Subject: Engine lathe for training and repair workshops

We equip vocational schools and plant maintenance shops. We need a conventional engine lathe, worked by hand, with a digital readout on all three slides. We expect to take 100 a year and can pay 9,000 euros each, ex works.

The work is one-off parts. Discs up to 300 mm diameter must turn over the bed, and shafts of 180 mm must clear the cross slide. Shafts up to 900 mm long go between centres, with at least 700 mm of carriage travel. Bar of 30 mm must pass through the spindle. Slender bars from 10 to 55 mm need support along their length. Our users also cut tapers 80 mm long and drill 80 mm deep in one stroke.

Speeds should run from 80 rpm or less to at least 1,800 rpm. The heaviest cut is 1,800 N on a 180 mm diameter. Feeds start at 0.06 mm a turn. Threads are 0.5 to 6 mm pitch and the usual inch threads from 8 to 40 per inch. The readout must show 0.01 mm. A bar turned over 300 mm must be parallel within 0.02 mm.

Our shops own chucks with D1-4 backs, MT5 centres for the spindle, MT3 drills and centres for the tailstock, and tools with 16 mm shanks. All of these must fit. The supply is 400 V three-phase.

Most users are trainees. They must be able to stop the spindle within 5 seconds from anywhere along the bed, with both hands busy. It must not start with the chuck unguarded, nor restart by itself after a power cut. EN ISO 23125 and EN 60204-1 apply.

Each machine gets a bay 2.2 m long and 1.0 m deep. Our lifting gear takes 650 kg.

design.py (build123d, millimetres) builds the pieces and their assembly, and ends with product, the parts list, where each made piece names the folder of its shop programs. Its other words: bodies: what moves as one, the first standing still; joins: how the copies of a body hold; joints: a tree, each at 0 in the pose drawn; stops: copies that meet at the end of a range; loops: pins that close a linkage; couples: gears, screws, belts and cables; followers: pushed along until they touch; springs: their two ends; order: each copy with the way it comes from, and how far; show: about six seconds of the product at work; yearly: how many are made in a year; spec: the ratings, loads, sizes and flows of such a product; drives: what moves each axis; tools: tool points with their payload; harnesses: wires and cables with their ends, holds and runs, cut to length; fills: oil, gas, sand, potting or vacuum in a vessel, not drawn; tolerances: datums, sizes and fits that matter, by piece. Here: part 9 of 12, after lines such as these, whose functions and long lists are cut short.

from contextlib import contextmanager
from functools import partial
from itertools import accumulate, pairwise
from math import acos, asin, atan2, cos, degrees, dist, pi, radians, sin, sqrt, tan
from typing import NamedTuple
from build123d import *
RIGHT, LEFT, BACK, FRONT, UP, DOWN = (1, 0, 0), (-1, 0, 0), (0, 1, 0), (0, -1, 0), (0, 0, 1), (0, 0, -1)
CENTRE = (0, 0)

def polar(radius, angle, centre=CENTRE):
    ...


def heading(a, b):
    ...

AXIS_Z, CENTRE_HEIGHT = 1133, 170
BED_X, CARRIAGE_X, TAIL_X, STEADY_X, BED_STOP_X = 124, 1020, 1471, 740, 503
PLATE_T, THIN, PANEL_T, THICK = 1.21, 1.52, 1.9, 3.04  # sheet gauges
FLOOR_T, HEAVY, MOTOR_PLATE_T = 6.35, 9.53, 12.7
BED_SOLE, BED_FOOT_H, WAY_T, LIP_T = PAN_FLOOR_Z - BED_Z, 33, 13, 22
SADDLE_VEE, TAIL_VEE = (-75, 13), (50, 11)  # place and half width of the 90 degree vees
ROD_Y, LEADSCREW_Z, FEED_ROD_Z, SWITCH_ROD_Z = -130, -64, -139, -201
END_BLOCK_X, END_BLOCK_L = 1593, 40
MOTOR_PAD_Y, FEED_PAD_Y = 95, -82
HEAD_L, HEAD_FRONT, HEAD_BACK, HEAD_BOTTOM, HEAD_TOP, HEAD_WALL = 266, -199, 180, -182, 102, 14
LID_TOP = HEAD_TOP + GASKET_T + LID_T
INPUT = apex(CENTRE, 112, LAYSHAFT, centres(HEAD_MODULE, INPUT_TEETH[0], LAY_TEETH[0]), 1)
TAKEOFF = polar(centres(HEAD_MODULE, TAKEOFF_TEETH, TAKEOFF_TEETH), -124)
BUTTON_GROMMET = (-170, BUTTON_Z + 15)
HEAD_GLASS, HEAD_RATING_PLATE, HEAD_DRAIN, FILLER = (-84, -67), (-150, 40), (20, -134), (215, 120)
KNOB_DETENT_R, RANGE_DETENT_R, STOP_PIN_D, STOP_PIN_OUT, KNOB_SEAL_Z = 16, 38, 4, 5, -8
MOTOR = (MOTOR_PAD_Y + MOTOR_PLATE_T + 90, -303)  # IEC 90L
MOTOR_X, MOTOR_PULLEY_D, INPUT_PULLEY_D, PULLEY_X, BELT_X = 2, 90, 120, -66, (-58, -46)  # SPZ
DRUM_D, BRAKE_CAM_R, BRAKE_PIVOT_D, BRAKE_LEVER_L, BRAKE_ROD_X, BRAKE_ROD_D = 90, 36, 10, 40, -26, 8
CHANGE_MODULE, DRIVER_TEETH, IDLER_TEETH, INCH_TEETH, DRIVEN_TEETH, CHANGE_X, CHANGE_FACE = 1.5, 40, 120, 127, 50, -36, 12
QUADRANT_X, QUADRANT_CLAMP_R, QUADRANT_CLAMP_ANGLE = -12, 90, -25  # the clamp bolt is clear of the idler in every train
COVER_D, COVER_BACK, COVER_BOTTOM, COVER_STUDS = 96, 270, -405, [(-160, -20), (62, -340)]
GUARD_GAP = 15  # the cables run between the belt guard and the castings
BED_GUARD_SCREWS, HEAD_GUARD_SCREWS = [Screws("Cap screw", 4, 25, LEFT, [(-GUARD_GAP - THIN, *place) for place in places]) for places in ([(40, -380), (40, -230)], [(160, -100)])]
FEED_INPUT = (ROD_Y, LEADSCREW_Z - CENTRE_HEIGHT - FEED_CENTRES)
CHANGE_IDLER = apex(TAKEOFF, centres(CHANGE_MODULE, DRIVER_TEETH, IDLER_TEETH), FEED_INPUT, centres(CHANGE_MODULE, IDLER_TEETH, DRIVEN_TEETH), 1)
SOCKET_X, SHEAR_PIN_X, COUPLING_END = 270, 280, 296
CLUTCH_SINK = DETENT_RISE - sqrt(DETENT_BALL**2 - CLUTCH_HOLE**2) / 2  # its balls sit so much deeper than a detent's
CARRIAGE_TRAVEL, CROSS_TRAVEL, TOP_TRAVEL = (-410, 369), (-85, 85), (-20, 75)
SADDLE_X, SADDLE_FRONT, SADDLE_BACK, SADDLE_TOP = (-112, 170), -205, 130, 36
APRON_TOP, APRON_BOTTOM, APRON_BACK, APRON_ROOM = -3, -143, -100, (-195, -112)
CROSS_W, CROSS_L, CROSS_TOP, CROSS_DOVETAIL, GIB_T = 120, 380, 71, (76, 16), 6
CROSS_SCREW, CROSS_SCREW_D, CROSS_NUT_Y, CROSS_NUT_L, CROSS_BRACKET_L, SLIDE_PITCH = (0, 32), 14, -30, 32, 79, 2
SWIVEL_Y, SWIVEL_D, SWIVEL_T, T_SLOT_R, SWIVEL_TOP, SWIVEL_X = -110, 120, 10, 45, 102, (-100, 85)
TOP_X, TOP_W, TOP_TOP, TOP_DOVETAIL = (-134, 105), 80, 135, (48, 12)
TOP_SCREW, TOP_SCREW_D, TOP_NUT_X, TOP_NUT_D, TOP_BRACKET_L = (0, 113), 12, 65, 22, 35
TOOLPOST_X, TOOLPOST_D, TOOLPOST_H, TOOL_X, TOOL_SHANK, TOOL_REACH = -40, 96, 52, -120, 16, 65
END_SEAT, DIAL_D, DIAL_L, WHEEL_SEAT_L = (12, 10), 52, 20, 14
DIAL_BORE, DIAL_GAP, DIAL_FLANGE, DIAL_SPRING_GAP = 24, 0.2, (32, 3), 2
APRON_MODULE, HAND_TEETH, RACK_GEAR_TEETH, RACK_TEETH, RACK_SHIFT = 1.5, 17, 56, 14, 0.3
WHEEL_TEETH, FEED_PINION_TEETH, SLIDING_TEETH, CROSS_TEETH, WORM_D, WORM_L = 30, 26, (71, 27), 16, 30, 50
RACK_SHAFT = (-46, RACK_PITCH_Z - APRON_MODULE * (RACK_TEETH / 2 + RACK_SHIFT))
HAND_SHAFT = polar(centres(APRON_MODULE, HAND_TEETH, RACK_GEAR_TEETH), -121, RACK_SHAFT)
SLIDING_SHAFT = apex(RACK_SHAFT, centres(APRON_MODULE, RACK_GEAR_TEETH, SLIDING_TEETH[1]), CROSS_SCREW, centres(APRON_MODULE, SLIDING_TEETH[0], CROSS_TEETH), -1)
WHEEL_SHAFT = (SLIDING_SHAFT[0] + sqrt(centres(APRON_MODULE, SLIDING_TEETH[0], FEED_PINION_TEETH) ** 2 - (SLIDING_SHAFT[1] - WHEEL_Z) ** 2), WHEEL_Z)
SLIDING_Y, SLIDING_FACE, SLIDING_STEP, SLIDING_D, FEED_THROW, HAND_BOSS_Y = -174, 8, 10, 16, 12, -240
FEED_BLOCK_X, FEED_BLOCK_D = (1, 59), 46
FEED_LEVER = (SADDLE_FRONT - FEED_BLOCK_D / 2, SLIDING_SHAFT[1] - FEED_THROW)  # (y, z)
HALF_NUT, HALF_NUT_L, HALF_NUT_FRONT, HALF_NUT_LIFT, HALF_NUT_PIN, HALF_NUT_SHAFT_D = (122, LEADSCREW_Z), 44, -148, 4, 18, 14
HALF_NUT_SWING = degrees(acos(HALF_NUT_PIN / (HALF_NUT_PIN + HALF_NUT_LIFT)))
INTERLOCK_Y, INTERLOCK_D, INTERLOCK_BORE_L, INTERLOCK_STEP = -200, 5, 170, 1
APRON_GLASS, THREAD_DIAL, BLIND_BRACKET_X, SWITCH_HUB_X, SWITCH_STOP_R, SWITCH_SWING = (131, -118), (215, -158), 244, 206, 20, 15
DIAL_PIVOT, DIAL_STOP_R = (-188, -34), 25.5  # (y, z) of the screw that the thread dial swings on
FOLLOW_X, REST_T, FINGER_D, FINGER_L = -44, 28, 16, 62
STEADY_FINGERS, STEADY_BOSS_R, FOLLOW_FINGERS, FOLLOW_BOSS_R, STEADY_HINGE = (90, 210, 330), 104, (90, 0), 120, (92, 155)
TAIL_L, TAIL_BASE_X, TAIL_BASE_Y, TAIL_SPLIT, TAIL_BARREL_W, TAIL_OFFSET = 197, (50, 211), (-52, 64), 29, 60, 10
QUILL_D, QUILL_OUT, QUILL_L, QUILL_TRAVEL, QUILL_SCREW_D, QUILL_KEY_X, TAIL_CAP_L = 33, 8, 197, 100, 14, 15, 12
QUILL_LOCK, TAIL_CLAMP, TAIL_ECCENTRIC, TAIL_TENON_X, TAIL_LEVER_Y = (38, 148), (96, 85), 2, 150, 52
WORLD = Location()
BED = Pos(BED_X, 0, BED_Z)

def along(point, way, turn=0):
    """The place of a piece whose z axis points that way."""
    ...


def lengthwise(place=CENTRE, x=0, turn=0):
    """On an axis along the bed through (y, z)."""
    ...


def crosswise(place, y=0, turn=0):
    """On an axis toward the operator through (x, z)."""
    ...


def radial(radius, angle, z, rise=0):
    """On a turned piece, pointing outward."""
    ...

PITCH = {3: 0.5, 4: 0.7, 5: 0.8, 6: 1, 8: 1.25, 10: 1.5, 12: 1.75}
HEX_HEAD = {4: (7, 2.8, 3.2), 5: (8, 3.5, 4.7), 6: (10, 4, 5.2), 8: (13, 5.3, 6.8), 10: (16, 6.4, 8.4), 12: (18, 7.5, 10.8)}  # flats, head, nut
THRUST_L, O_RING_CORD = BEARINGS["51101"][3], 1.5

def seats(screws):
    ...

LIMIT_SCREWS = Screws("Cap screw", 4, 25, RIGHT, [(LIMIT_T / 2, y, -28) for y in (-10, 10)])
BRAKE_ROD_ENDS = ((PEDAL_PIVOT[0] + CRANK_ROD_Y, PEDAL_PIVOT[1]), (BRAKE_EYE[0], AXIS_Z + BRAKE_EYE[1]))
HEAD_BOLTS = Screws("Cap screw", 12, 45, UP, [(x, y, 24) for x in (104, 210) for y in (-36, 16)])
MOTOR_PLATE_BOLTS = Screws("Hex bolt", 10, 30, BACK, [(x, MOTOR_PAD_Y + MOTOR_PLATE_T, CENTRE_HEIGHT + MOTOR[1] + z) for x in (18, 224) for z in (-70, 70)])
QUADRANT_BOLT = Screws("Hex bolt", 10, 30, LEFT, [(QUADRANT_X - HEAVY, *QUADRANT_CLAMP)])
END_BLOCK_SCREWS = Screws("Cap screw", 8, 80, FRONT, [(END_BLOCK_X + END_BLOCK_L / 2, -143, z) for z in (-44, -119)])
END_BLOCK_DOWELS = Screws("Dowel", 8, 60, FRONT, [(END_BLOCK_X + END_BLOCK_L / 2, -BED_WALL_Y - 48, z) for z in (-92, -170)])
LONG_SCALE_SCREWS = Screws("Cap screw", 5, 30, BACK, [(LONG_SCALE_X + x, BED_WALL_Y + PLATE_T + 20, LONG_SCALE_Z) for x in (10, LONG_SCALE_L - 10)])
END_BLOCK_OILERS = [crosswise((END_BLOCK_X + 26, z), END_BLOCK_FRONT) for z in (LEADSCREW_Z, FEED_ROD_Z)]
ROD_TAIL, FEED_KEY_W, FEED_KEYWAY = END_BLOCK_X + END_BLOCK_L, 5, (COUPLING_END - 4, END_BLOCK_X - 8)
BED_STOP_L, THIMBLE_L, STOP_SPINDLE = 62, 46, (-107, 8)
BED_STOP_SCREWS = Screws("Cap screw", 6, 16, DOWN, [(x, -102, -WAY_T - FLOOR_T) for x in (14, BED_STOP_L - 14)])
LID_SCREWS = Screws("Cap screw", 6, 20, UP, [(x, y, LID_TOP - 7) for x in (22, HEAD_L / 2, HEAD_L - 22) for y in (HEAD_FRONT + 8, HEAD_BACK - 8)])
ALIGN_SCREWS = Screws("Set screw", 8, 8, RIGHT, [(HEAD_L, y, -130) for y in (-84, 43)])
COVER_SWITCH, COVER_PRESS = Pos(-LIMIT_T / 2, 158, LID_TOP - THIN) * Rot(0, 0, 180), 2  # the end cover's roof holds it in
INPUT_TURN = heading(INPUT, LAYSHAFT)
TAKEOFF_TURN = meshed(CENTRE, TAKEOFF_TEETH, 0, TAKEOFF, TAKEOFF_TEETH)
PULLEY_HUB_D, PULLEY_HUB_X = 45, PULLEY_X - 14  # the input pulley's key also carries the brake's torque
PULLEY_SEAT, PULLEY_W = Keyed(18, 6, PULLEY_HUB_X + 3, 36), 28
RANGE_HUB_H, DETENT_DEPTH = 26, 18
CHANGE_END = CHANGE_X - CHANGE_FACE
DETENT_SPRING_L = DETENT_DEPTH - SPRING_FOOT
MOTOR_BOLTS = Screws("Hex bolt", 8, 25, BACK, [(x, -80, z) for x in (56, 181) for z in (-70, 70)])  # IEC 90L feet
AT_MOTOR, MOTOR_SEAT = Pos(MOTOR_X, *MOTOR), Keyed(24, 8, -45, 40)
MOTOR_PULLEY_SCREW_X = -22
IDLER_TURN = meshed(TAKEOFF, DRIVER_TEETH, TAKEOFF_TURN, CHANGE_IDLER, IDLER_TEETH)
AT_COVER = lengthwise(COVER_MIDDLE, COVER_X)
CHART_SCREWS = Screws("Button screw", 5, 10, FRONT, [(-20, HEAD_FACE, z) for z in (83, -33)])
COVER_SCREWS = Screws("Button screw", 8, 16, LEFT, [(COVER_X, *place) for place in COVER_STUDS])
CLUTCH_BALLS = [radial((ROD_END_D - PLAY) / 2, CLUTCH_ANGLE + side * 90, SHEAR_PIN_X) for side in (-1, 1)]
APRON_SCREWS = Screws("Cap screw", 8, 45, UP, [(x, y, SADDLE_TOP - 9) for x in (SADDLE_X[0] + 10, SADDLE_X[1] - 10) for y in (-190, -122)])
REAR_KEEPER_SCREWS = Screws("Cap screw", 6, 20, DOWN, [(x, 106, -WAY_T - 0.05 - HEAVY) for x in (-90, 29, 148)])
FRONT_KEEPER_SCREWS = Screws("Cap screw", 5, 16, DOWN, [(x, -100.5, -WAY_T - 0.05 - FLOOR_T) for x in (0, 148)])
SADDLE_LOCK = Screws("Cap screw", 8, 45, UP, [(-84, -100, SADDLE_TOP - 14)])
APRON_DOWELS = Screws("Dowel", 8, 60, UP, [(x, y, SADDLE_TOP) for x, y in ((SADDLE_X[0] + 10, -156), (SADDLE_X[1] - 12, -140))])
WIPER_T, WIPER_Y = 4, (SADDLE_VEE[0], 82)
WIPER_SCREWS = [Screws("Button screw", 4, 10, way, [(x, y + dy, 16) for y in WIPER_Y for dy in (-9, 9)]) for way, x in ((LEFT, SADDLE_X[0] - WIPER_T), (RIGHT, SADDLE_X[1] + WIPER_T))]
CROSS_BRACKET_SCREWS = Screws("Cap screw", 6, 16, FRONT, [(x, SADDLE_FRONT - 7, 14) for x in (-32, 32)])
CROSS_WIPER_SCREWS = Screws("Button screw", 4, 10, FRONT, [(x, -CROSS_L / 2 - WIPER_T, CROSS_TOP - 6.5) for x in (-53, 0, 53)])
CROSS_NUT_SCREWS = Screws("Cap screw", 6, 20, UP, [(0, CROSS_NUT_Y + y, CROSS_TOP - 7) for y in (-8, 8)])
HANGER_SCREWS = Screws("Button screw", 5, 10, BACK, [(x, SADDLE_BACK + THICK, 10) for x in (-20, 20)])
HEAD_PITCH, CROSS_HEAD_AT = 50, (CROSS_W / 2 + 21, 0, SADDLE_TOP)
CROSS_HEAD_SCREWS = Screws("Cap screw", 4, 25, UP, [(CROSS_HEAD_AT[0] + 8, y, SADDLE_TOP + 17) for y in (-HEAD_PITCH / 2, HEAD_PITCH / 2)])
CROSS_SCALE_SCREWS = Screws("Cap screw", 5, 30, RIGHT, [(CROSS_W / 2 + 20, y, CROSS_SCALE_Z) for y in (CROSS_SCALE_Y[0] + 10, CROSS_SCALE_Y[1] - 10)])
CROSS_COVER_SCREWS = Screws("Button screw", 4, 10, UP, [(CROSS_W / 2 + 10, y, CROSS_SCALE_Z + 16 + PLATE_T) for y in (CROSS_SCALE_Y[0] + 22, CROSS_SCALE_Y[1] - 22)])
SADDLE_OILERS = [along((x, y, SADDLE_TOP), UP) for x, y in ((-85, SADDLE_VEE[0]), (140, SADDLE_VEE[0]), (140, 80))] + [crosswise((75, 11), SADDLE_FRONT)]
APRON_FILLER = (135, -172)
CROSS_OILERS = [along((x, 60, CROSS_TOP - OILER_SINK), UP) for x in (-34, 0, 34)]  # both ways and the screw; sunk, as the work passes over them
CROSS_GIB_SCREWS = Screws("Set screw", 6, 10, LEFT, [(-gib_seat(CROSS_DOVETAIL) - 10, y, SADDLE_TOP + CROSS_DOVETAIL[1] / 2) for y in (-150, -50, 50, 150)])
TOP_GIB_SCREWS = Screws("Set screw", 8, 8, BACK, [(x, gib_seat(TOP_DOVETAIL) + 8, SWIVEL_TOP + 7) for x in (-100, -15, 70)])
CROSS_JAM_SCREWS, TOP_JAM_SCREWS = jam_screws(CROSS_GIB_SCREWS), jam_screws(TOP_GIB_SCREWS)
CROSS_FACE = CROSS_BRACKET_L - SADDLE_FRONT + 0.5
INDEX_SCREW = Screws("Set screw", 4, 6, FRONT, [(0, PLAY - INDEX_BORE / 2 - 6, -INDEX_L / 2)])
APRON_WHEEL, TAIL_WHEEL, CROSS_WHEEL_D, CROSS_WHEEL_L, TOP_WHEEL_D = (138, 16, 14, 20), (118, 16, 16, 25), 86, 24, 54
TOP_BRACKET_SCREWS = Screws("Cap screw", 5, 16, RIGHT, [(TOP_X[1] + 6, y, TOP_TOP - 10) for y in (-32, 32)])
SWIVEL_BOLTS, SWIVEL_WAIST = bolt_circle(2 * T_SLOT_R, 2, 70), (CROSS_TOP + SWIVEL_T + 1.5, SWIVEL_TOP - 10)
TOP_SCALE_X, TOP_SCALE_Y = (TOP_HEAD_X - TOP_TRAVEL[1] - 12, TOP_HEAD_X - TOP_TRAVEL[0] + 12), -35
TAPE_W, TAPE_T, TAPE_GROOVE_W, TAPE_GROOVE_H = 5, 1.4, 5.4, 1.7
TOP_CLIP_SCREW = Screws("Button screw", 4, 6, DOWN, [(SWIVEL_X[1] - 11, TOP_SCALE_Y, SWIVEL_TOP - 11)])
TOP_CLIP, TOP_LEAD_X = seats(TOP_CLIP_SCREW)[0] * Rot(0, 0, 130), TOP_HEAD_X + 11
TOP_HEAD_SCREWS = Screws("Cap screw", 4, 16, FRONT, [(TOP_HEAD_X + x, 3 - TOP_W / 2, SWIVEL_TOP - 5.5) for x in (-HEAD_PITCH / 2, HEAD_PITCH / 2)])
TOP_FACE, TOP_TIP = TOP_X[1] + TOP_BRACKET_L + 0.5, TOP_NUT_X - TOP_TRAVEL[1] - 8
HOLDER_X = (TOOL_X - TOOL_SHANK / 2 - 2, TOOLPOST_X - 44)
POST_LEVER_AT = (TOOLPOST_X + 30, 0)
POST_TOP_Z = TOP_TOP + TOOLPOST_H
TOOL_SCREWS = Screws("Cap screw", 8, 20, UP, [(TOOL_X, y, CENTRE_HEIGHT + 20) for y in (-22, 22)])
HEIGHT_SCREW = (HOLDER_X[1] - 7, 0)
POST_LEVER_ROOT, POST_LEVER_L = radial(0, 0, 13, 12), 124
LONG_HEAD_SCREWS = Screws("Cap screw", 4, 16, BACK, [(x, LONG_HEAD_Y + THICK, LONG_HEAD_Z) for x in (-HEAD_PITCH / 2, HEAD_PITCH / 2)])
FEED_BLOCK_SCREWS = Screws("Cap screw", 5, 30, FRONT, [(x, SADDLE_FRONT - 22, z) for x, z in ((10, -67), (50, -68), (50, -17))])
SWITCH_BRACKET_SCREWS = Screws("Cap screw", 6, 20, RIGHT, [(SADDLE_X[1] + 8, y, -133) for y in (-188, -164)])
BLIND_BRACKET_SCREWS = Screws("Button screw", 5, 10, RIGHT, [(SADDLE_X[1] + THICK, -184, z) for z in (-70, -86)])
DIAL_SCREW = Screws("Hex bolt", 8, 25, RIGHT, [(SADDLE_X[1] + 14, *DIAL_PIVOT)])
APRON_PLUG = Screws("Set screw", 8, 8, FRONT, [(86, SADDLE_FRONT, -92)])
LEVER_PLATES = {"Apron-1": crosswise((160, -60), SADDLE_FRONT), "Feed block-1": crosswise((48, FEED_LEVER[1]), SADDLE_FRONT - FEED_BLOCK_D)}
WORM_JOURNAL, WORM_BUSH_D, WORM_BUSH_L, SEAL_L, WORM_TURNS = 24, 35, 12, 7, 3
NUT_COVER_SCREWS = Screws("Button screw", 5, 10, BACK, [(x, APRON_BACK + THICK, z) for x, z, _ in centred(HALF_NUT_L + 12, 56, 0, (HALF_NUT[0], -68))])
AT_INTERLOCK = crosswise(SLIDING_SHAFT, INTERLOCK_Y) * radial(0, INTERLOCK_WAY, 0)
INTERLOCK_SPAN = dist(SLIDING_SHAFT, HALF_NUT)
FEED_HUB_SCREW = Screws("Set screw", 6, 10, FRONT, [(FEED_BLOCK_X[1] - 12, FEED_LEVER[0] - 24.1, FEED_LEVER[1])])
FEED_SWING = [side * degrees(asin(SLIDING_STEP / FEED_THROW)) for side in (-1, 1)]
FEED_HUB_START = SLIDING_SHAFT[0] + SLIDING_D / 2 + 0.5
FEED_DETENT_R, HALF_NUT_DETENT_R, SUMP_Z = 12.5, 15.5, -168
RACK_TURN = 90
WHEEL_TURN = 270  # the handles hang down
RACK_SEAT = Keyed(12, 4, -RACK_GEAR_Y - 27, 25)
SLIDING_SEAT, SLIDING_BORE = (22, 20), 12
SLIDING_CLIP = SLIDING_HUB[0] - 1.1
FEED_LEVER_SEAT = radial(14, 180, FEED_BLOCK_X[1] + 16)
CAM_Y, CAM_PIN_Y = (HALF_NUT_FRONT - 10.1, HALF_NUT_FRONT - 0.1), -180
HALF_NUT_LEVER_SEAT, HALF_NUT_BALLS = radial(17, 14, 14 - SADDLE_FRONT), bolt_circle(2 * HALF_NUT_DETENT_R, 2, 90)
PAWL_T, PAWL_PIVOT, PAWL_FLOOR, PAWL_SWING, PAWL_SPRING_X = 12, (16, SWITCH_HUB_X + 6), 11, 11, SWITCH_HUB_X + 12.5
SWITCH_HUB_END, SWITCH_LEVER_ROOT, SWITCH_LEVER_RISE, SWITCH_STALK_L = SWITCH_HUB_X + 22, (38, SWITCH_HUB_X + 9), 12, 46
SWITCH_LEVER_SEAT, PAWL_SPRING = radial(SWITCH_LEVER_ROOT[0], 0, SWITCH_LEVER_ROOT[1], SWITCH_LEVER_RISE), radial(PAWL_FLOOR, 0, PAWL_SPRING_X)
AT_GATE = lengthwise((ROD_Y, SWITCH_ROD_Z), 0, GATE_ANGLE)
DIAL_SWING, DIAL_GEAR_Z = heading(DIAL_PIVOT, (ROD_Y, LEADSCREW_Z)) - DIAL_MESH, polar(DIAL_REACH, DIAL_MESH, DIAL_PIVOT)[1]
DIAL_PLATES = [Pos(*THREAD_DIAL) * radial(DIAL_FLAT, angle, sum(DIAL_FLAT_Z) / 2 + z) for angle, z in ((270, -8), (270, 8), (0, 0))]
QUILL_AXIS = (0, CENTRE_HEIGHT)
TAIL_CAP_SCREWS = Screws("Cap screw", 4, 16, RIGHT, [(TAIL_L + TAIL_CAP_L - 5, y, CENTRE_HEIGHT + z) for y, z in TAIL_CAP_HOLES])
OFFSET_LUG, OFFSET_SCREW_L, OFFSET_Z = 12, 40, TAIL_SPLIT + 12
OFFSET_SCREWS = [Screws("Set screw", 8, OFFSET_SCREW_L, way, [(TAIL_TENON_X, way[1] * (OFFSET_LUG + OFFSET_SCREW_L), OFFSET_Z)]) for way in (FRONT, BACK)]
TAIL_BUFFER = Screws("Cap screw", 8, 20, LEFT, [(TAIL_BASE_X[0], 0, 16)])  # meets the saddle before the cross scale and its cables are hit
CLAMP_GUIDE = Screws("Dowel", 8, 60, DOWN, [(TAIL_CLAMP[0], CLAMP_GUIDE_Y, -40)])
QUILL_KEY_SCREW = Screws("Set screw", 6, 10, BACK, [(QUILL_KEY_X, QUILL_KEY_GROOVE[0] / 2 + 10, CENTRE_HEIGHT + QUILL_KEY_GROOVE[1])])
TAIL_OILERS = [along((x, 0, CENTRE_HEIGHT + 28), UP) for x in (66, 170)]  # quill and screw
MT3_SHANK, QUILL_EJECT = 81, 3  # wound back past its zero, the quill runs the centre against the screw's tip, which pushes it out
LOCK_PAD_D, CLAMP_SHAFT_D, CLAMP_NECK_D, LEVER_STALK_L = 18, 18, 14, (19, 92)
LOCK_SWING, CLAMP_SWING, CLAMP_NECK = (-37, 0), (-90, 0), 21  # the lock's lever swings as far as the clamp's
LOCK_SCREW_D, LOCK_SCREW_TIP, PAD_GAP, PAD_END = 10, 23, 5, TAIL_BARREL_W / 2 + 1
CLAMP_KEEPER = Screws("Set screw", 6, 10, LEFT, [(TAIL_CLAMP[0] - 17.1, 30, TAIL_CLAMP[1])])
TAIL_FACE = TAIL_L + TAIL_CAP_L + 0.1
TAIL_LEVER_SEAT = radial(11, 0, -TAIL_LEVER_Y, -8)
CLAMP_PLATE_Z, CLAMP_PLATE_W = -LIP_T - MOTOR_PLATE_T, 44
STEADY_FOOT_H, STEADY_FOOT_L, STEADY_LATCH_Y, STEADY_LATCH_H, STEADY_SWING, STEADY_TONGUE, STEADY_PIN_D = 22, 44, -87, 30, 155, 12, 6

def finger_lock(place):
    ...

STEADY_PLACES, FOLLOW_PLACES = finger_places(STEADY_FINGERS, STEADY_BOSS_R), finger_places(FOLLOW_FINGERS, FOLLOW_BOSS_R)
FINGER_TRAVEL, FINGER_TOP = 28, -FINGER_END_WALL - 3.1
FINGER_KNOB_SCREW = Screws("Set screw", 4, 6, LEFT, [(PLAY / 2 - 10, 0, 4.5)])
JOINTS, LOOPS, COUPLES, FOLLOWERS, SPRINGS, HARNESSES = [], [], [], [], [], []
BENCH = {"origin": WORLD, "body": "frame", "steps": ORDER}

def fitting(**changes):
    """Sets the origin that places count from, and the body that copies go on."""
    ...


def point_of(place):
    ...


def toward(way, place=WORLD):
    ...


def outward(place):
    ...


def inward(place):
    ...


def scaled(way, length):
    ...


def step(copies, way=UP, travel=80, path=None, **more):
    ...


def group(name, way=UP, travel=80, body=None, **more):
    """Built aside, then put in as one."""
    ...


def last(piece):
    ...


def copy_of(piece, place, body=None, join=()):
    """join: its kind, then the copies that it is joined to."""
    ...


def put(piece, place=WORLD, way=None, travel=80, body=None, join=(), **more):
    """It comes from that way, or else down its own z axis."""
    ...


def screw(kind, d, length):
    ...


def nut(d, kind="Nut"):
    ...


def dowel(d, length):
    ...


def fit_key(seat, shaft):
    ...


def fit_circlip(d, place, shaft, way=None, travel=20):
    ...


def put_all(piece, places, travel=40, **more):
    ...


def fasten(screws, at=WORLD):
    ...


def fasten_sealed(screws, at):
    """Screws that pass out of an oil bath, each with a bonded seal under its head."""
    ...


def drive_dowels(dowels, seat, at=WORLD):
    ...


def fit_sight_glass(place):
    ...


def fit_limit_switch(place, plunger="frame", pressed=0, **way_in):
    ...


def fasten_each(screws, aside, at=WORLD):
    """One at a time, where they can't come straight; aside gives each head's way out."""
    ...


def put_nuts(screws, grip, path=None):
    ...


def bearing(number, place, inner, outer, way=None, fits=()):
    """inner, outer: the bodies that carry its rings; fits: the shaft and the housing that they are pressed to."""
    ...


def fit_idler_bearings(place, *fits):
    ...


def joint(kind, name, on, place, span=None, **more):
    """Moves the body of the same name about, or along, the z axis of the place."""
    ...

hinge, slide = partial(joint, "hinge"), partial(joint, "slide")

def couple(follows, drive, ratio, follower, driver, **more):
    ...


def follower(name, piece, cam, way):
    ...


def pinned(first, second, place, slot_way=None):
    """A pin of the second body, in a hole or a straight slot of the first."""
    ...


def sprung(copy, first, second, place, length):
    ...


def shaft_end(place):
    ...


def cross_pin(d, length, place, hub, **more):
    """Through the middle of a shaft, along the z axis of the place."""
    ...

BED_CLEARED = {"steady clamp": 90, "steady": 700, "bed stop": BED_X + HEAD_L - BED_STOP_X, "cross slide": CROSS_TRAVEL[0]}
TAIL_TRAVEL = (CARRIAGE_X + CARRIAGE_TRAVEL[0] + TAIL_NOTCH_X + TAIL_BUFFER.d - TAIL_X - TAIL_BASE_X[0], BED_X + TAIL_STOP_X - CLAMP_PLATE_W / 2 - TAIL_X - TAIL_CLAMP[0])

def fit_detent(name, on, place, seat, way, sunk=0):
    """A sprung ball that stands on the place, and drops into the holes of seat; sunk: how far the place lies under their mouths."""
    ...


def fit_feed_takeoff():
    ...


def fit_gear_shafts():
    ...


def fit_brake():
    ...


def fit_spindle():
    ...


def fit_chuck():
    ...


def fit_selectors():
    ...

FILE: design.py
def fit_headstock():
    put("Headstock", travel=200)
    fasten_sealed(HEAD_BOLTS, Pos(0, 0, -CENTRE_HEIGHT))
    fit_feed_takeoff()
    fit_gear_shafts()
    fit_brake()
    fit_spindle()
    put("Large grommet", along((0, *BUTTON_GROMMET), LEFT), join=("press", "Headstock-1"))
    fit_selectors()
    fit_chuck()
    fasten(ALIGN_SCREWS)
    fit_sight_glass(lengthwise(HEAD_GLASS, HEAD_L))
    put("Rating plate", lengthwise(HEAD_RATING_PLATE, HEAD_L, 90), join=("glue", "Headstock-1"))
    put("Oil plug", along((0, *HEAD_DRAIN), LEFT))
    put("Lid gasket", Pos(0, 0, HEAD_TOP))
    put("Headstock lid")
    fasten(LID_SCREWS)
    put("Breather plug", Pos(*FILLER, LID_TOP))
    put("Tool mat", Pos(0, 0, LID_TOP), join=("rests", "Headstock lid-1"))
    fit_limit_switch(COVER_SWITCH, pressed=COVER_PRESS)
    fasten(LIMIT_SCREWS, COVER_SWITCH * Pos(0, 0, COVER_PRESS))


def fit_motor():
    put("Motor plate", crosswise((0, MOTOR[1]), MOTOR_PAD_Y + MOTOR_PLATE_T), BACK)
    fasten(MOTOR_PLATE_BOLTS, Pos(0, 0, -CENTRE_HEIGHT))
    step([copy_of("Motor", AT_MOTOR), copy_of("Motor shaft", AT_MOTOR * lengthwise(), "motor")], BACK, 200)
    fasten_each(MOTOR_BOLTS, lambda x, y, z: [(0, 0, 0.4 * z), (0, 200, 0)], AT_MOTOR)


def fit_belt_guard():
    put_all("Guard spacer", [seat * Pos(0, 0, -GUARD_GAP - THIN) for seat in seats(BED_GUARD_SCREWS) + seats(HEAD_GUARD_SCREWS)])
    put("Belt guard", lengthwise(x=-GUARD_GAP - THIN), LEFT, 120)
    fasten(BED_GUARD_SCREWS)
    fasten(HEAD_GUARD_SCREWS)


def fit_end_drive():
    on_bed, motor, pulley = Pos(0, 0, -CENTRE_HEIGHT), lengthwise(MOTOR), lengthwise(INPUT, 0, INPUT_TURN)
    put("Motor pulley", motor, LEFT, 120, "motor")
    put(screw("Set screw", 6, 10), motor * radial(25, 0, MOTOR_PULLEY_SCREW_X), body="motor")
    with fitting(body="input shaft"):
        fit_key(PULLEY_SEAT, pulley)
        put("Input pulley", pulley, LEFT)
        shaft_end(along((PULLEY_HUB_X, *INPUT), LEFT))
    hinge("motor", "frame", motor)
    for x in BELT_X:
        COUPLES.append({"follows": "motor", "drive": "input shaft", "between": ["Motor pulley-1", "Input pulley-1"], "belt": put("Belt", lengthwise(x=x), in_place="wound")})

    idler = lengthwise(CHANGE_IDLER, 0, IDLER_TURN)
    with group("quadrant", LEFT, 120):
        put("Quadrant", lengthwise(FEED_INPUT, QUADRANT_X - HEAVY))
        put("Idler stud", idler, LEFT)
        put(nut(8), lengthwise(CHANGE_IDLER, QUADRANT_X))
    fasten(QUADRANT_BOLT, on_bed)
    for teeth, place, turn, body in ((DRIVER_TEETH, TAKEOFF, TAKEOFF_TURN, "takeoff"), (DRIVEN_TEETH, FEED_INPUT, -90, "feed input")):
        with fitting(body=body):
            put(f"Change gear {teeth}", lengthwise(place, 0, turn), LEFT)
            shaft_end(along((CHANGE_END, *place), LEFT))
    with group("change idler", LEFT, body="change idler"):
        put("Change gear 120", idler)
        put("Change gear 127", idler, LEFT, join=("press", "Change gear 120-1"))
        fit_idler_bearings(idler * Pos(0, 0, CHANGE_END), "Idler stud", "Change gear 120")
    shaft_end(along((CHANGE_END, *CHANGE_IDLER), LEFT))
    hinge("change idler", "frame", idler * Pos(0, 0, CHANGE_X))
    couple("change idler", "takeoff", -DRIVER_TEETH / IDLER_TEETH, "Change gear 120-1", "Change gear 40-1")
    couple("feed input", "change idler", -IDLER_TEETH / DRIVEN_TEETH, "Change gear 50-1", "Change gear 120-1")


def fit_brake_rod():
    low, high = [Vector(BED_X + BRAKE_ROD_X, *end) for end in BRAKE_ROD_ENDS]
    foot, head = along(low, tuple(high - low)), along(high, tuple(low - high))
    with group("brake rod", body="brake rod", path=[(-14.5, 0, 0), scaled(outward(foot), 700)]):
        put("Brake rod", foot)
        for end, body in ((foot, "pedal"), (head, "brake lever")):
            step([copy_of("Joint socket", end), copy_of("Joint stud", end * lengthwise(), body)], inward(end))
    hinge("brake rod", "pedal", along(low, RIGHT))
    pinned("brake lever", "brake rod", along(high, RIGHT))


def fit_end_cover():
    for place in COVER_STUDS:
        put("Cover stud", lengthwise(place), LEFT, 120)
    with group("end cover", LEFT, 150):
        put("End cover", AT_COVER)
        put("Chart plate", crosswise(CENTRE, HEAD_FRONT))
        fasten(CHART_SCREWS)
        put_nuts(CHART_SCREWS, PLATE_T + THIN)
    fasten(COVER_SCREWS)


def fit_index_ring(face):
    put("Index ring", face)
    fasten(INDEX_SCREW, face)


def fit_wheel(face, wheel, handle, crank):
    """Dial, handwheel and handle beyond a bracket's face; crank: the radius and height of the handle's seat."""
    seat = face * Pos(0, 0, DIAL_L)
    put("Dial sleeve", face)
    put("Dial", face)
    put("Dial spring", seat * Pos(0, 0, -DIAL_SPRING_GAP))
    put(wheel, seat)
    shaft_end(seat * Pos(0, 0, WHEEL_SEAT_L))
    put(handle, seat * Pos(crank[0], 0, crank[1]))


def rim_crank(d, rim_w, rim_z, depth):
    return d / 2 - 8, rim_z + depth


def fit_apron():
    worm, wheel, sliding = lengthwise((ROD_Y, FEED_ROD_Z), WHEEL_SHAFT[0], 90), crosswise(WHEEL_SHAFT), crosswise(SLIDING_SHAFT)
    pinion, hand, cam, hub = crosswise(RACK_SHAFT, 0, RACK_TURN), crosswise(HAND_SHAFT, 0, WHEEL_TURN), crosswise(HALF_NUT), lengthwise(FEED_LEVER)
    put("Apron")
    put("Worm", worm, travel=200, body="worm")
    for way in (UP, DOWN):
        bush = worm * along(scaled(way, -WORM_L / 2 - WORM_BUSH_L), way)
        put("Worm bush", bush, inward(bush), join=("press", "Apron-1"))
        put("Worm seal", bush * Pos(0, 0, -SEAL_L), inward(bush), join=("press", "Apron-1"))
    with group("worm wheel", UP, 160, "worm wheel"):
        put("Feed pinion", wheel)
        put("Worm wheel", wheel, BACK, join=("press", "Feed pinion-1"))
    put(dowel(12, 100), crosswise(WHEEL_SHAFT, SADDLE_FRONT + 100), travel=150, join=("press", "Apron-1"))
    put("Rack gear", pinion, UP, 120, "rack pinion")
    put("Hand shaft", hand, BACK, 200, "handwheel")
    with group("rack pinion", BACK, 140, "rack pinion"):
        put("Rack pinion", pinion, join=("press", "Rack gear-1"))
        fit_key(RACK_SEAT, pinion)
    with group("sliding gear", UP, 120, "sliding gear"):
        put("Sliding pinion", sliding)
        put("Sliding gear", sliding, join=("press", "Sliding pinion-1"))
    with fitting(body="sliding shaft"):
        put("Sliding shaft", sliding, travel=120)
        fit_circlip(SLIDING_BORE, crosswise(SLIDING_SHAFT, -SLIDING_CLIP, 270), "Sliding shaft-1", UP, 80)
    with group("half nuts", UP, 140, "half nut lever"):
        put("Half nut cam", cam)
        for name, side in (("lower half nut", -1), ("upper half nut", 1)):
            place = Pos(HALF_NUT[0], 0, HALF_NUT[1]) * Rot(0, 90 - 90 * side, 0) * Pos(0, 0, HALF_NUT_LIFT)
            pin = place * crosswise((0, HALF_NUT_PIN), HALF_NUT_FRONT + 12)
            with group(name, BACK, body=name):
                put("Half nut", place)
                put(dowel(8, 20), pin, join=("press", last("Half nut")))
            slide(name, "carriage", place * Pos(0, ROD_Y, HALF_NUT_PIN), (-HALF_NUT_LIFT, 0))
            pinned("half nut lever", name, pin * Pos(0, 0, 16), toward(RIGHT, cam * Rot(0, 0, HALF_NUT_SWING)))
    put("Half nut cover", crosswise(CENTRE, APRON_BACK + THICK), BACK)
    fasten(NUT_COVER_SCREWS)
    put("Interlock pin", AT_INTERLOCK, travel=200, body="interlock")
    put("Feed block", way=FRONT)
    fasten(FEED_BLOCK_SCREWS)
    for host, place in LEVER_PLATES.items():
        put_all("Lever plate", [place * Pos(0, z) for z in (-12, 12)], join=("glue", host))
    feed_detent = fit_detent("feed ball", "carriage", hub * along((0, -FEED_DETENT_R, FEED_HUB_START), DOWN), "Feed hub-1", DOWN)
    finger = hub * Pos(0, FEED_THROW, FEED_HUB_START - 4)
    with group("feed lever", RIGHT, 32, "feed lever"):
        put("Feed hub", hub)
        put(dowel(6, 20), finger, LEFT, join=("press", "Feed hub-1"))
        put("Short lever", hub * FEED_LEVER_SEAT)
    fasten(FEED_HUB_SCREW)
    for k, ball in enumerate(HALF_NUT_BALLS, 1):
        nut_detent = fit_detent(f"half nut ball {k}", "half nut lever", cam * Pos(*ball, -SADDLE_FRONT), "Apron-1", UP)
    with fitting(body="half nut lever"):
        put("Half nut hub", cam, travel=120, aside={"Interlock pin-1": scaled(inward(AT_INTERLOCK), INTERLOCK_STEP)})
        cross_pin(4, 24, Pos(HALF_NUT[0], CAM_PIN_Y, HALF_NUT[1]), "Half nut cam-1")
        put("Long lever", cam * HALF_NUT_LEVER_SEAT)
    fit_sight_glass(crosswise(APRON_GLASS, SADDLE_FRONT))
    fasten(APRON_PLUG)
    put("Oil plug", along((WHEEL_SHAFT[0], ROD_Y, SUMP_Z), DOWN))
    fit_index_ring(crosswise(HAND_SHAFT, HAND_BOSS_Y))
    with fitting(body="handwheel"):
        fit_wheel(hand * Pos(0, 0, 0.1 - HAND_BOSS_Y), "Apron wheel", "Long handle", rim_crank(*APRON_WHEEL))
    slide("worm", "feed rod", worm, CARRIAGE_TRAVEL)
    pinned("carriage", "worm", worm)
    for name, place in (("worm wheel", wheel), ("rack pinion", pinion), ("handwheel", hand)):
        hinge(name, "carriage", place * Pos(0, 0, -SLIDING_Y))
    slide("sliding shaft", "carriage", sliding * Pos(0, 0, -INTERLOCK_Y), (-SLIDING_STEP, SLIDING_STEP))
    hinge("sliding gear", "sliding shaft", sliding * Pos(0, 0, -SLIDING_Y))
    hinge("feed lever", "carriage", hub * Pos(0, 0, FEED_BLOCK_X[1]), FEED_SWING, holds_by=feed_detent)
    hinge("half nut lever", "carriage", cam * Pos(0, 0, -INTERLOCK_Y), (-HALF_NUT_SWING, 0), holds_by=nut_detent)
    slide("interlock", "carriage", AT_INTERLOCK * Pos(0, 0, INTERLOCK_SPAN / 2), (-INTERLOCK_STEP, 0))
    follower("interlock", "Interlock pin-1", "Half nut hub-1", 1)  # its bore slopes down to the hub
    pinned("sliding shaft", "feed lever", finger * Pos(0, 0, 2), UP)
    couple("worm wheel", "feed rod", -1 / WHEEL_TEETH, "Worm wheel-1", "Worm-1")
    couple("sliding gear", "worm wheel", -FEED_PINION_TEETH / SLIDING_TEETH[0], "Sliding gear-1", "Feed pinion-1")
    couple("rack pinion", "carriage", 360 / (pi * APRON_MODULE * RACK_TEETH), "Rack pinion-1", "Rack-1")
    couple("handwheel", "rack pinion", -RACK_GEAR_TEETH / HAND_TEETH, "Hand shaft-1", "Rack gear-1")


def fit_carriage():
    put("Saddle", travel=300)
    for piece, screws in (("Rear keeper", REAR_KEEPER_SCREWS), ("Front keeper", FRONT_KEEPER_SCREWS)):
        put(piece, Pos(0, 0, screws.heads[0][2]), BACK if screws.heads[0][1] > 0 else FRONT)
        fasten(screws)
    put("Saddle lock", way=FRONT)
    fasten(SADDLE_LOCK)
    for screws, x in zip(WIPER_SCREWS, (SADDLE_X[0] - WIPER_T, SADDLE_X[1])):
        for piece, y in zip(("Vee wiper", "Flat wiper"), WIPER_Y):
            put(piece, lengthwise((y, 0), x), UP)
        fasten(screws)
    for place in SADDLE_OILERS:
        put("Oiler", place, join=("press", "Saddle-1"))
    with group("apron", path=[(0, 0, -30), (0, -250, 0)]):
        fit_apron()
    fasten(APRON_SCREWS)
    drive_dowels(APRON_DOWELS, "Apron-1")
    put("Oil plug", Pos(*APRON_FILLER, SADDLE_TOP))
    rod = lengthwise((ROD_Y, SWITCH_ROD_Z))
    with group("switch bracket", RIGHT):
        put("Switch bracket")
        with fitting(body="switch hub"):
            with group("switch hub", RIGHT):
                put("Switch hub", rod)
                put(dowel(6, 20), rod * Pos(0, SWITCH_STOP_R, SWITCH_HUB_X - 6), LEFT, join=("press", "Switch hub-1"))
                sprung(put("Detent spring", AT_GATE * PAWL_SPRING), "switch hub", "switch gate", AT_GATE * PAWL_SPRING, DETENT_SPRING_L)
                put("Switch pawl", AT_GATE, outward(AT_GATE * PAWL_SPRING), body="switch gate")
                cross_pin(4, 24, AT_GATE * crosswise(PAWL_PIVOT), "Switch hub-1")
            put("Switch circlip", rod * Pos(0, 0, SADDLE_X[1] - 1.3), FRONT, join=("snap", "Switch hub-1"))
            put("Switch stalk", AT_GATE * SWITCH_LEVER_SEAT, body="switch gate")
            put("Large ball knob", AT_GATE * SWITCH_LEVER_SEAT * Pos(0, 0, SWITCH_STALK_L), body="switch gate")
    fasten(SWITCH_BRACKET_SCREWS)
    slide("switch hub", "switch rod", rod * Pos(0, 0, SWITCH_HUB_X), CARRIAGE_TRAVEL)
    pinned("carriage", "switch hub", rod * Pos(0, 0, SWITCH_HUB_X))
    hinge("switch gate", "switch hub", AT_GATE * crosswise(PAWL_PIVOT), (0, PAWL_SWING))
    put("Blind bracket", way=RIGHT)
    fasten(BLIND_BRACKET_SCREWS)
    put(dowel(STOP_PIN_D, 12), lengthwise(polar(DIAL_STOP_R, 0, DIAL_PIVOT), SADDLE_X[1] - 9), travel=30, join=("press", "Apron-1"))
    with group("thread dial", body="dial swing", path=[(3.5, 0, 0), (0, 0, 200)]):
        body = put("Thread dial body")
        for place in DIAL_PLATES:
            put("Lever plate", place, travel=10, join=("glue", body))
        put("Thread dial gear", Pos(*THREAD_DIAL), BACK, body="thread dial")
        put("Thread dial", Pos(*THREAD_DIAL), travel=120, body="thread dial", join=("press", "Thread dial gear-1"))
    pivot = fasten(DIAL_SCREW)[0]
    hinge("dial swing", "carriage", lengthwise(DIAL_PIVOT, SADDLE_X[1]), (0, DIAL_SWING), holds_by=[pivot, "Thread dial body-1"])
    hinge("thread dial", "dial swing", Pos(*THREAD_DIAL))
    with fitting(origin=BED, body="frame"):
        put("Long scale cover", way=BACK)
        put("Long scale", path=[(0, 0, -14), (0, 200, 0)])
        fasten(LONG_SCALE_SCREWS)
    with group("long read head", path=[(0, 0, -4), (0, 200, 0)]):
        put("Read head hanger")
        put("Long read head", way=FRONT)
        fasten(LONG_HEAD_SCREWS)
    fasten(HANGER_SCREWS)
    slide("carriage", "frame", lengthwise(), CARRIAGE_TRAVEL, after={**BED_CLEARED, "tailstock": TAIL_TRAVEL[1]})


def fit_rods():
    for name, z in (("leadscrew", LEADSCREW_Z), ("feed rod", FEED_ROD_Z)):
        put(name.capitalize(), lengthwise((ROD_Y, z)), travel=1500, body=name)
        hinge(name, "frame", lengthwise((ROD_Y, z), END_BLOCK_X))
    put("Shear pin", crosswise((SHEAR_PIN_X, LEADSCREW_Z), ROD_Y), body="leadscrew", join=("press", "Leadscrew coupling-1"))
    for k, ball in enumerate(CLUTCH_BALLS, 1):
        place = lengthwise((ROD_Y, FEED_ROD_Z), 0, 90) * ball * Pos(0, 0, -CLUTCH_SINK)
        fit_detent(f"clutch ball {k}", "feed rod", place, "Feed rod-1", UP, CLUTCH_SINK)
        put(screw("Set screw", 8, 8), place * Pos(0, 0, DETENT_DEPTH + 8), travel=20, body="feed rod")
    put("Switch rod", lengthwise((ROD_Y, SWITCH_ROD_Z)), travel=1500, body="switch rod")
    bearing("51101", along((END_BLOCK_X + THRUST_L, ROD_Y, LEADSCREW_Z), LEFT), "leadscrew", "frame", RIGHT)
    put("End block", way=RIGHT, travel=120)
    fasten(END_BLOCK_SCREWS)
    drive_dowels(END_BLOCK_DOWELS, "Bed-1")
    put_all("Oiler", END_BLOCK_OILERS, join=("press", "End block-1"))
    bearing("51101", lengthwise((ROD_Y, LEADSCREW_Z), ROD_TAIL + 0.5 - THRUST_L), "leadscrew", "frame")
    for k in range(2):
        put(nut(12), lengthwise((ROD_Y, LEADSCREW_Z), ROD_TAIL + 0.5 + k * HEX_HEAD[12][2]), body="leadscrew")

def fit_cross_slide():
    axis, pivot, front = crosswise(CROSS_SCREW, 0, WHEEL_TURN), Pos(0, SWIVEL_Y), SADDLE_FRONT - CROSS_BRACKET_L
    put("Cross read head", Pos(CROSS_HEAD_AT))
    fasten(CROSS_HEAD_SCREWS)
    with fitting(body="cross slide"):
        put("Cross nut")
        with group("cross slide", FRONT, 450):
            put("Cross slide")
            for place in SWIVEL_BOLTS:
                way_in = {"at": point_of(pivot), "axis": UP, "angle": (270 - heading(CENTRE, place)) % 360}
                put("Swivel bolt", pivot * along((*place, CROSS_TOP - 6), UP, heading(CENTRE, place) + 90), DOWN, body="swivel", turn=way_in)
        put("Cross gib", way=BACK, travel=400)
        for screws in (CROSS_GIB_SCREWS, CROSS_JAM_SCREWS):
            put_all(screw(*screws[:3]), seats(screws))
        fasten(CROSS_NUT_SCREWS)
        put("Cross wiper", crosswise(CENTRE, -CROSS_L / 2))
        fasten(CROSS_WIPER_SCREWS)
        put_all("Oiler", CROSS_OILERS, join=("press", "Cross slide-1"))
        put("Cross scale")
        fasten(CROSS_SCALE_SCREWS)
        put("Cross scale cover")
        fasten(CROSS_COVER_SCREWS)
    put("Cross screw", axis, travel=350, body="cross screw")
    bearing("51101", along((0, SADDLE_FRONT - THRUST_L, CROSS_SCREW[1]), BACK), "cross screw", "carriage", FRONT)
    put("Cross bracket", way=FRONT, travel=120)
    fasten(CROSS_BRACKET_SCREWS)
    bearing("51101", crosswise(CROSS_SCREW, front + THRUST_L - 0.5), "cross screw", "carriage")
    fit_index_ring(crosswise(CROSS_SCREW, front))
    with fitting(body="cross screw"):
        fit_wheel(axis * Pos(0, 0, CROSS_FACE), "Cross wheel", "Short handle", (CROSS_WHEEL_D / 2 - 10, CROSS_WHEEL_L))
    slide("cross slide", "carriage", along((0, 0, SADDLE_TOP), BACK), CROSS_TRAVEL)
    hinge("cross screw", "carriage", axis * Pos(0, 0, -SADDLE_FRONT))
    couple("cross screw", "cross slide", -360 / SLIDE_PITCH, "Cross screw-1", "Cross nut-1", left=True)


def fit_compound():
    axis = lengthwise(TOP_SCREW, 0, WHEEL_TURN)
    with fitting(body="swivel"):
        with group("swivel base"):
            put("Swivel base")
            put("P clip", TOP_CLIP, travel=40)
            fasten(TOP_CLIP_SCREW)
        nuts = put_all(nut(8), [Pos(*place, CROSS_TOP + SWIVEL_T) for place in SWIVEL_BOLTS])
        put("Top nut", Pos(TOP_NUT_X, 0), join=("press", "Swivel base-1"))
        put("Top read head", way=FRONT)
        fasten(TOP_HEAD_SCREWS)
    with group("top slide", LEFT, 240):
        put("Top slide")
        put("Top scale", along((0, TOP_SCALE_Y, SWIVEL_TOP + TAPE_GROOVE_H), DOWN), join=("glue", "Top slide-1"))
    put("Top gib", way=LEFT, travel=260)
    fasten(TOP_GIB_SCREWS)
    fasten(TOP_JAM_SCREWS)
    put("Top screw", axis, travel=160, body="top screw")
    bearing("51101", along((TOP_X[1] + 4 + THRUST_L, *TOP_SCREW), LEFT), "top screw", "top slide", RIGHT)
    put("Top bracket", way=RIGHT)
    fasten(TOP_BRACKET_SCREWS)
    bearing("51101", lengthwise(TOP_SCREW, TOP_FACE - THRUST_L), "top screw", "top slide")
    fit_index_ring(lengthwise(TOP_SCREW, TOP_X[1] + TOP_BRACKET_L))
    with fitting(body="top screw"):
        fit_wheel(axis * Pos(0, 0, TOP_FACE), "Top wheel", "Short handle", (TOP_WHEEL_D / 2 - 8, WHEEL_SEAT_L))
    lever = Pos(*POST_LEVER_AT, POST_TOP_Z)
    step([copy_of("Toolpost", WORLD), copy_of("Toolpost lever", lever, "toolpost lever")])
    put("Ball knob", lever * POST_LEVER_ROOT * Pos(0, 0, POST_LEVER_L), body="toolpost lever")
    put(screw("Hex bolt", 12, 70), Pos(TOOLPOST_X, 0, POST_TOP_Z))
    with group("tool holder", body="tool holder"):
        put("Tool holder")
        put("Height nut", Pos(*HEIGHT_SCREW, POST_TOP_Z))
        put("Turning tool", Pos(TOOL_X, TOOL_REACH, CENTRE_HEIGHT), LEFT)
        fasten(TOOL_SCREWS)
    slide("tool holder", "top slide", Pos(HOLDER_X[1], 0, CENTRE_HEIGHT), (0, TOOLPOST_H), after={"toolpost lever": -90}, comes_out=True, holds_by="hand")
    hinge("swivel", "cross slide", Pos(0, 0, CROSS_TOP), (-45, 315), after={"cross slide": CROSS_TRAVEL[0]}, holds_by=[nuts[0], "Cross slide-1"])
    slide("top slide", "swivel", lengthwise((0, SWIVEL_TOP)), TOP_TRAVEL)
    hinge("top screw", "top slide", axis * Pos(0, 0, TOP_X[1]))
    hinge("toolpost lever", "top slide", lever, (-90, 0), holds_by=["Toolpost lever-1", "Toolpost-1"])
    couple("top screw", "top slide", 360 / SLIDE_PITCH, "Top screw-1", "Top nut-1")


def fit_fingers(rest, places, finger="Rest finger"):
    for k, place in enumerate(places, 1):
        name, on = f"{rest} finger {k}", BENCH["body"]
        with group(name, inward(place), 66, name + " screw"):
            put("Finger screw", place)
            put(finger, place, inward(place), body=name)
        with fitting(body=name + " screw"):
            put("Finger knob", place)
            fasten(FINGER_KNOB_SCREW, place)
        put(screw("Set screw", 6, 10), finger_lock(place))
        slide(name, on, place * Pos(0, 0, -40), (-FINGER_TRAVEL, 0), holds_by=[last("Set screw M6x10"), last(finger)])
        hinge(name + " screw", on, place)
        couple(name + " screw", name, -360 / PITCH[8], last("Finger screw"), last(finger))


def fit_clamp_plate(x):
    """It goes down between the ways lengthwise, and is turned under them."""
    return put("Clamp plate", along((x, 0, CLAMP_PLATE_Z), UP, 90), travel=120, turn={"at": point_of(Pos(x, 0)), "axis": UP, "angle": 90})


def fit_steady():
    latch, turns = Pos(0, STEADY_LATCH_Y, STEADY_HINGE[1] + STEADY_LATCH_H), 90 * 360
    put(screw("Hex bolt", 12, 70), along((0, 0, CLAMP_PLATE_Z), DOWN), UP, 120)
    with fitting(body="steady clamp"):
        plate = fit_clamp_plate(0)
    with group("steady", UP, 120):
        put("Steady base")
        fit_fingers("lower", STEADY_PLACES[1:])
        with group("steady top", body="steady top"):
            put("Steady top")
            fit_fingers("top", STEADY_PLACES[:1])
        cross_pin(STEADY_PIN_D, REST_T + 2, lengthwise(STEADY_HINGE), "Steady base-1")
        put("Steady knob", latch, body="steady knob")
    put(nut(12), Pos(0, 0, STEADY_FOOT_H), path=[(0, 0, 20), (60, 0, 0)])
    hinge("steady clamp", "steady", Pos(0, 0, -LIP_T), holds_by=[plate, last("Hex bolt M12x70")])
    slide("steady", "frame", WORLD, (0, BED_CLEARED["steady"]), after={"steady clamp": 90}, loose=True)  # with its clamp plate turned it only lies on the ways, and is lifted off
    joint("screw", "steady knob", "steady", latch, (0, turns), pitch=PITCH[8], comes_out=True)
    hinge("steady top", "steady", along((0, *STEADY_HINGE), LEFT), (0, STEADY_SWING), after={"steady knob": turns}, holds_by="hand")


def fit_bed_stop():
    thimble = lengthwise(STOP_SPINDLE, BED_STOP_L)
    put("Bed stop")
    put("Bed stop clamp", Pos(0, 0, -WAY_T - FLOOR_T), FRONT)
    fasten(BED_STOP_SCREWS)
    put("Stop thimble", thimble, body="stop thimble")
    slide("bed stop", "frame", lengthwise((SADDLE_VEE[0], 0)), (BED_CLEARED["bed stop"], CARRIAGE_X + SADDLE_X[0] - BED_STOP_X - BED_STOP_L - THIMBLE_L), holds_by=["Bed stop clamp-1", "Bed-1"])
    joint("screw", "stop thimble", "bed stop", thimble, (-2 * 360, 36 * 360), pitch=1, comes_out=True)


def fit_tail_lever(stalk, shaft, length):
    put(stalk, shaft * TAIL_LEVER_SEAT)
    put("Lever grip", shaft * TAIL_LEVER_SEAT * Pos(0, 0, length))


def fit_tailstock():
    quill, wheel = lengthwise(QUILL_AXIS), lengthwise(QUILL_AXIS, 0, WHEEL_TURN)
    clamp, lock = crosswise(TAIL_CLAMP, 0, 90), crosswise(QUILL_LOCK, 0, 90)
    backed_off = dict.fromkeys(("front offset screw", "rear offset screw"), 360 * TAIL_OFFSET / PITCH[8])
    with fitting(body="clamp bolt"):
        plate = fit_clamp_plate(TAIL_CLAMP[0])
    with group("tailstock", UP, 200, "tail offset"):
        put("Tailstock body")
        put("Clamp bolt", Pos(TAIL_CLAMP[0], 0), DOWN, 120, "clamp bolt")
        with group("tail clamp", BACK, 120, "tail clamp"):
            put("Clamp eccentric", clamp)
            fit_tail_lever("Clamp stalk", clamp, LEVER_STALK_L[1])
        fasten(CLAMP_KEEPER)
        with group("quill", LEFT, 220, "quill"):
            put("Quill", quill)
            put("Quill nut", quill, join=("press", "Quill-1"))
        put("Quill key", Pos(QUILL_KEY_X, *QUILL_AXIS), DOWN, 30)
        fasten(QUILL_KEY_SCREW)
        put("Front lock pad", lock)
        put("Rear lock pad", lock, BACK)
        with fitting(body="quill lock"):
            put("Quill lock", lock, BACK)
            fit_tail_lever("Lock stalk", lock, LEVER_STALK_L[0])
        put_all("Oiler", TAIL_OILERS, join=("press", "Tailstock body-1"))
        put("Quill screw", wheel, travel=140, body="quill screw")
        bearing("51101", along((TAIL_L + THRUST_L, *QUILL_AXIS), LEFT), "quill screw", "tail offset", RIGHT)
        put("Tailstock cap", lengthwise(QUILL_AXIS, TAIL_L))
        fasten(TAIL_CAP_SCREWS)
        with fitting(body="quill screw"):
            fit_wheel(wheel * Pos(0, 0, TAIL_FACE), "Tail wheel", "Long handle", rim_crank(*TAIL_WHEEL))
        put("Dead centre", lengthwise(QUILL_AXIS, -QUILL_OUT), LEFT, 100, "dead centre")
        with group("tailstock base", DOWN, 120, "tailstock"):
            drive_dowels(CLAMP_GUIDE, put("Tailstock base"))
            fasten(TAIL_BUFFER)
        for screws, name in zip(OFFSET_SCREWS, backed_off):
            with fitting(body=name):
                setter = fasten(screws)[0]
            joint("screw", name, "tail offset", seats(screws)[0], (0, 360 * (TAIL_BASE_Y[1] - OFFSET_LUG + 3) / PITCH[screws.d]), pitch=PITCH[screws.d], comes_out=True)
    put(nut(12), along((TAIL_CLAMP[0], 0, CLAMP_PLATE_Z), DOWN), body="clamp bolt", path=[(0, 0, -170), (300, 0, 0)])
    slide("tailstock", "frame", lengthwise(x=TAIL_CLAMP[0]), TAIL_TRAVEL, after={**BED_CLEARED, "carriage": CARRIAGE_TRAVEL[0], "tail clamp": -60}, holds_by=[plate, "Bed-1"])
    slide("tail offset", "tailstock", along((TAIL_TENON_X, 0, TAIL_SPLIT), BACK), (-TAIL_OFFSET, TAIL_OFFSET), after=backed_off, holds_by=[setter, "Tailstock base-1"])
    slide("quill", "tail offset", along((TAIL_L / 2, *QUILL_AXIS), LEFT), (-QUILL_EJECT, QUILL_TRAVEL), after={"dead centre": QUILL_EJECT})
    slide("dead centre", "quill", along((0, *QUILL_AXIS), LEFT), (0, MT3_SHANK + 1), comes_out=True, holds_by=["Dead centre-1", "Quill-1"])
    slide("clamp bolt", "tailstock", Pos(TAIL_CLAMP[0], 0, TAIL_SPLIT / 2), (-2 * TAIL_ECCENTRIC, 0))
    hinge("quill screw", "tail offset", wheel * Pos(0, 0, TAIL_L))
    joint("screw", "quill lock", "tail offset", lock, LOCK_SWING, pitch=PITCH[LOCK_SCREW_D])
    hinge("tail clamp", "tail offset", clamp, CLAMP_SWING, holds_by=["Clamp eccentric-1", "Clamp bolt-1"])
    pinned("clamp bolt", "tail clamp", clamp * Pos(TAIL_ECCENTRIC, 0), RIGHT)
    couple("quill screw", "quill", -360 / SLIDE_PITCH, "Quill screw-1", "Quill nut-1", left=True)
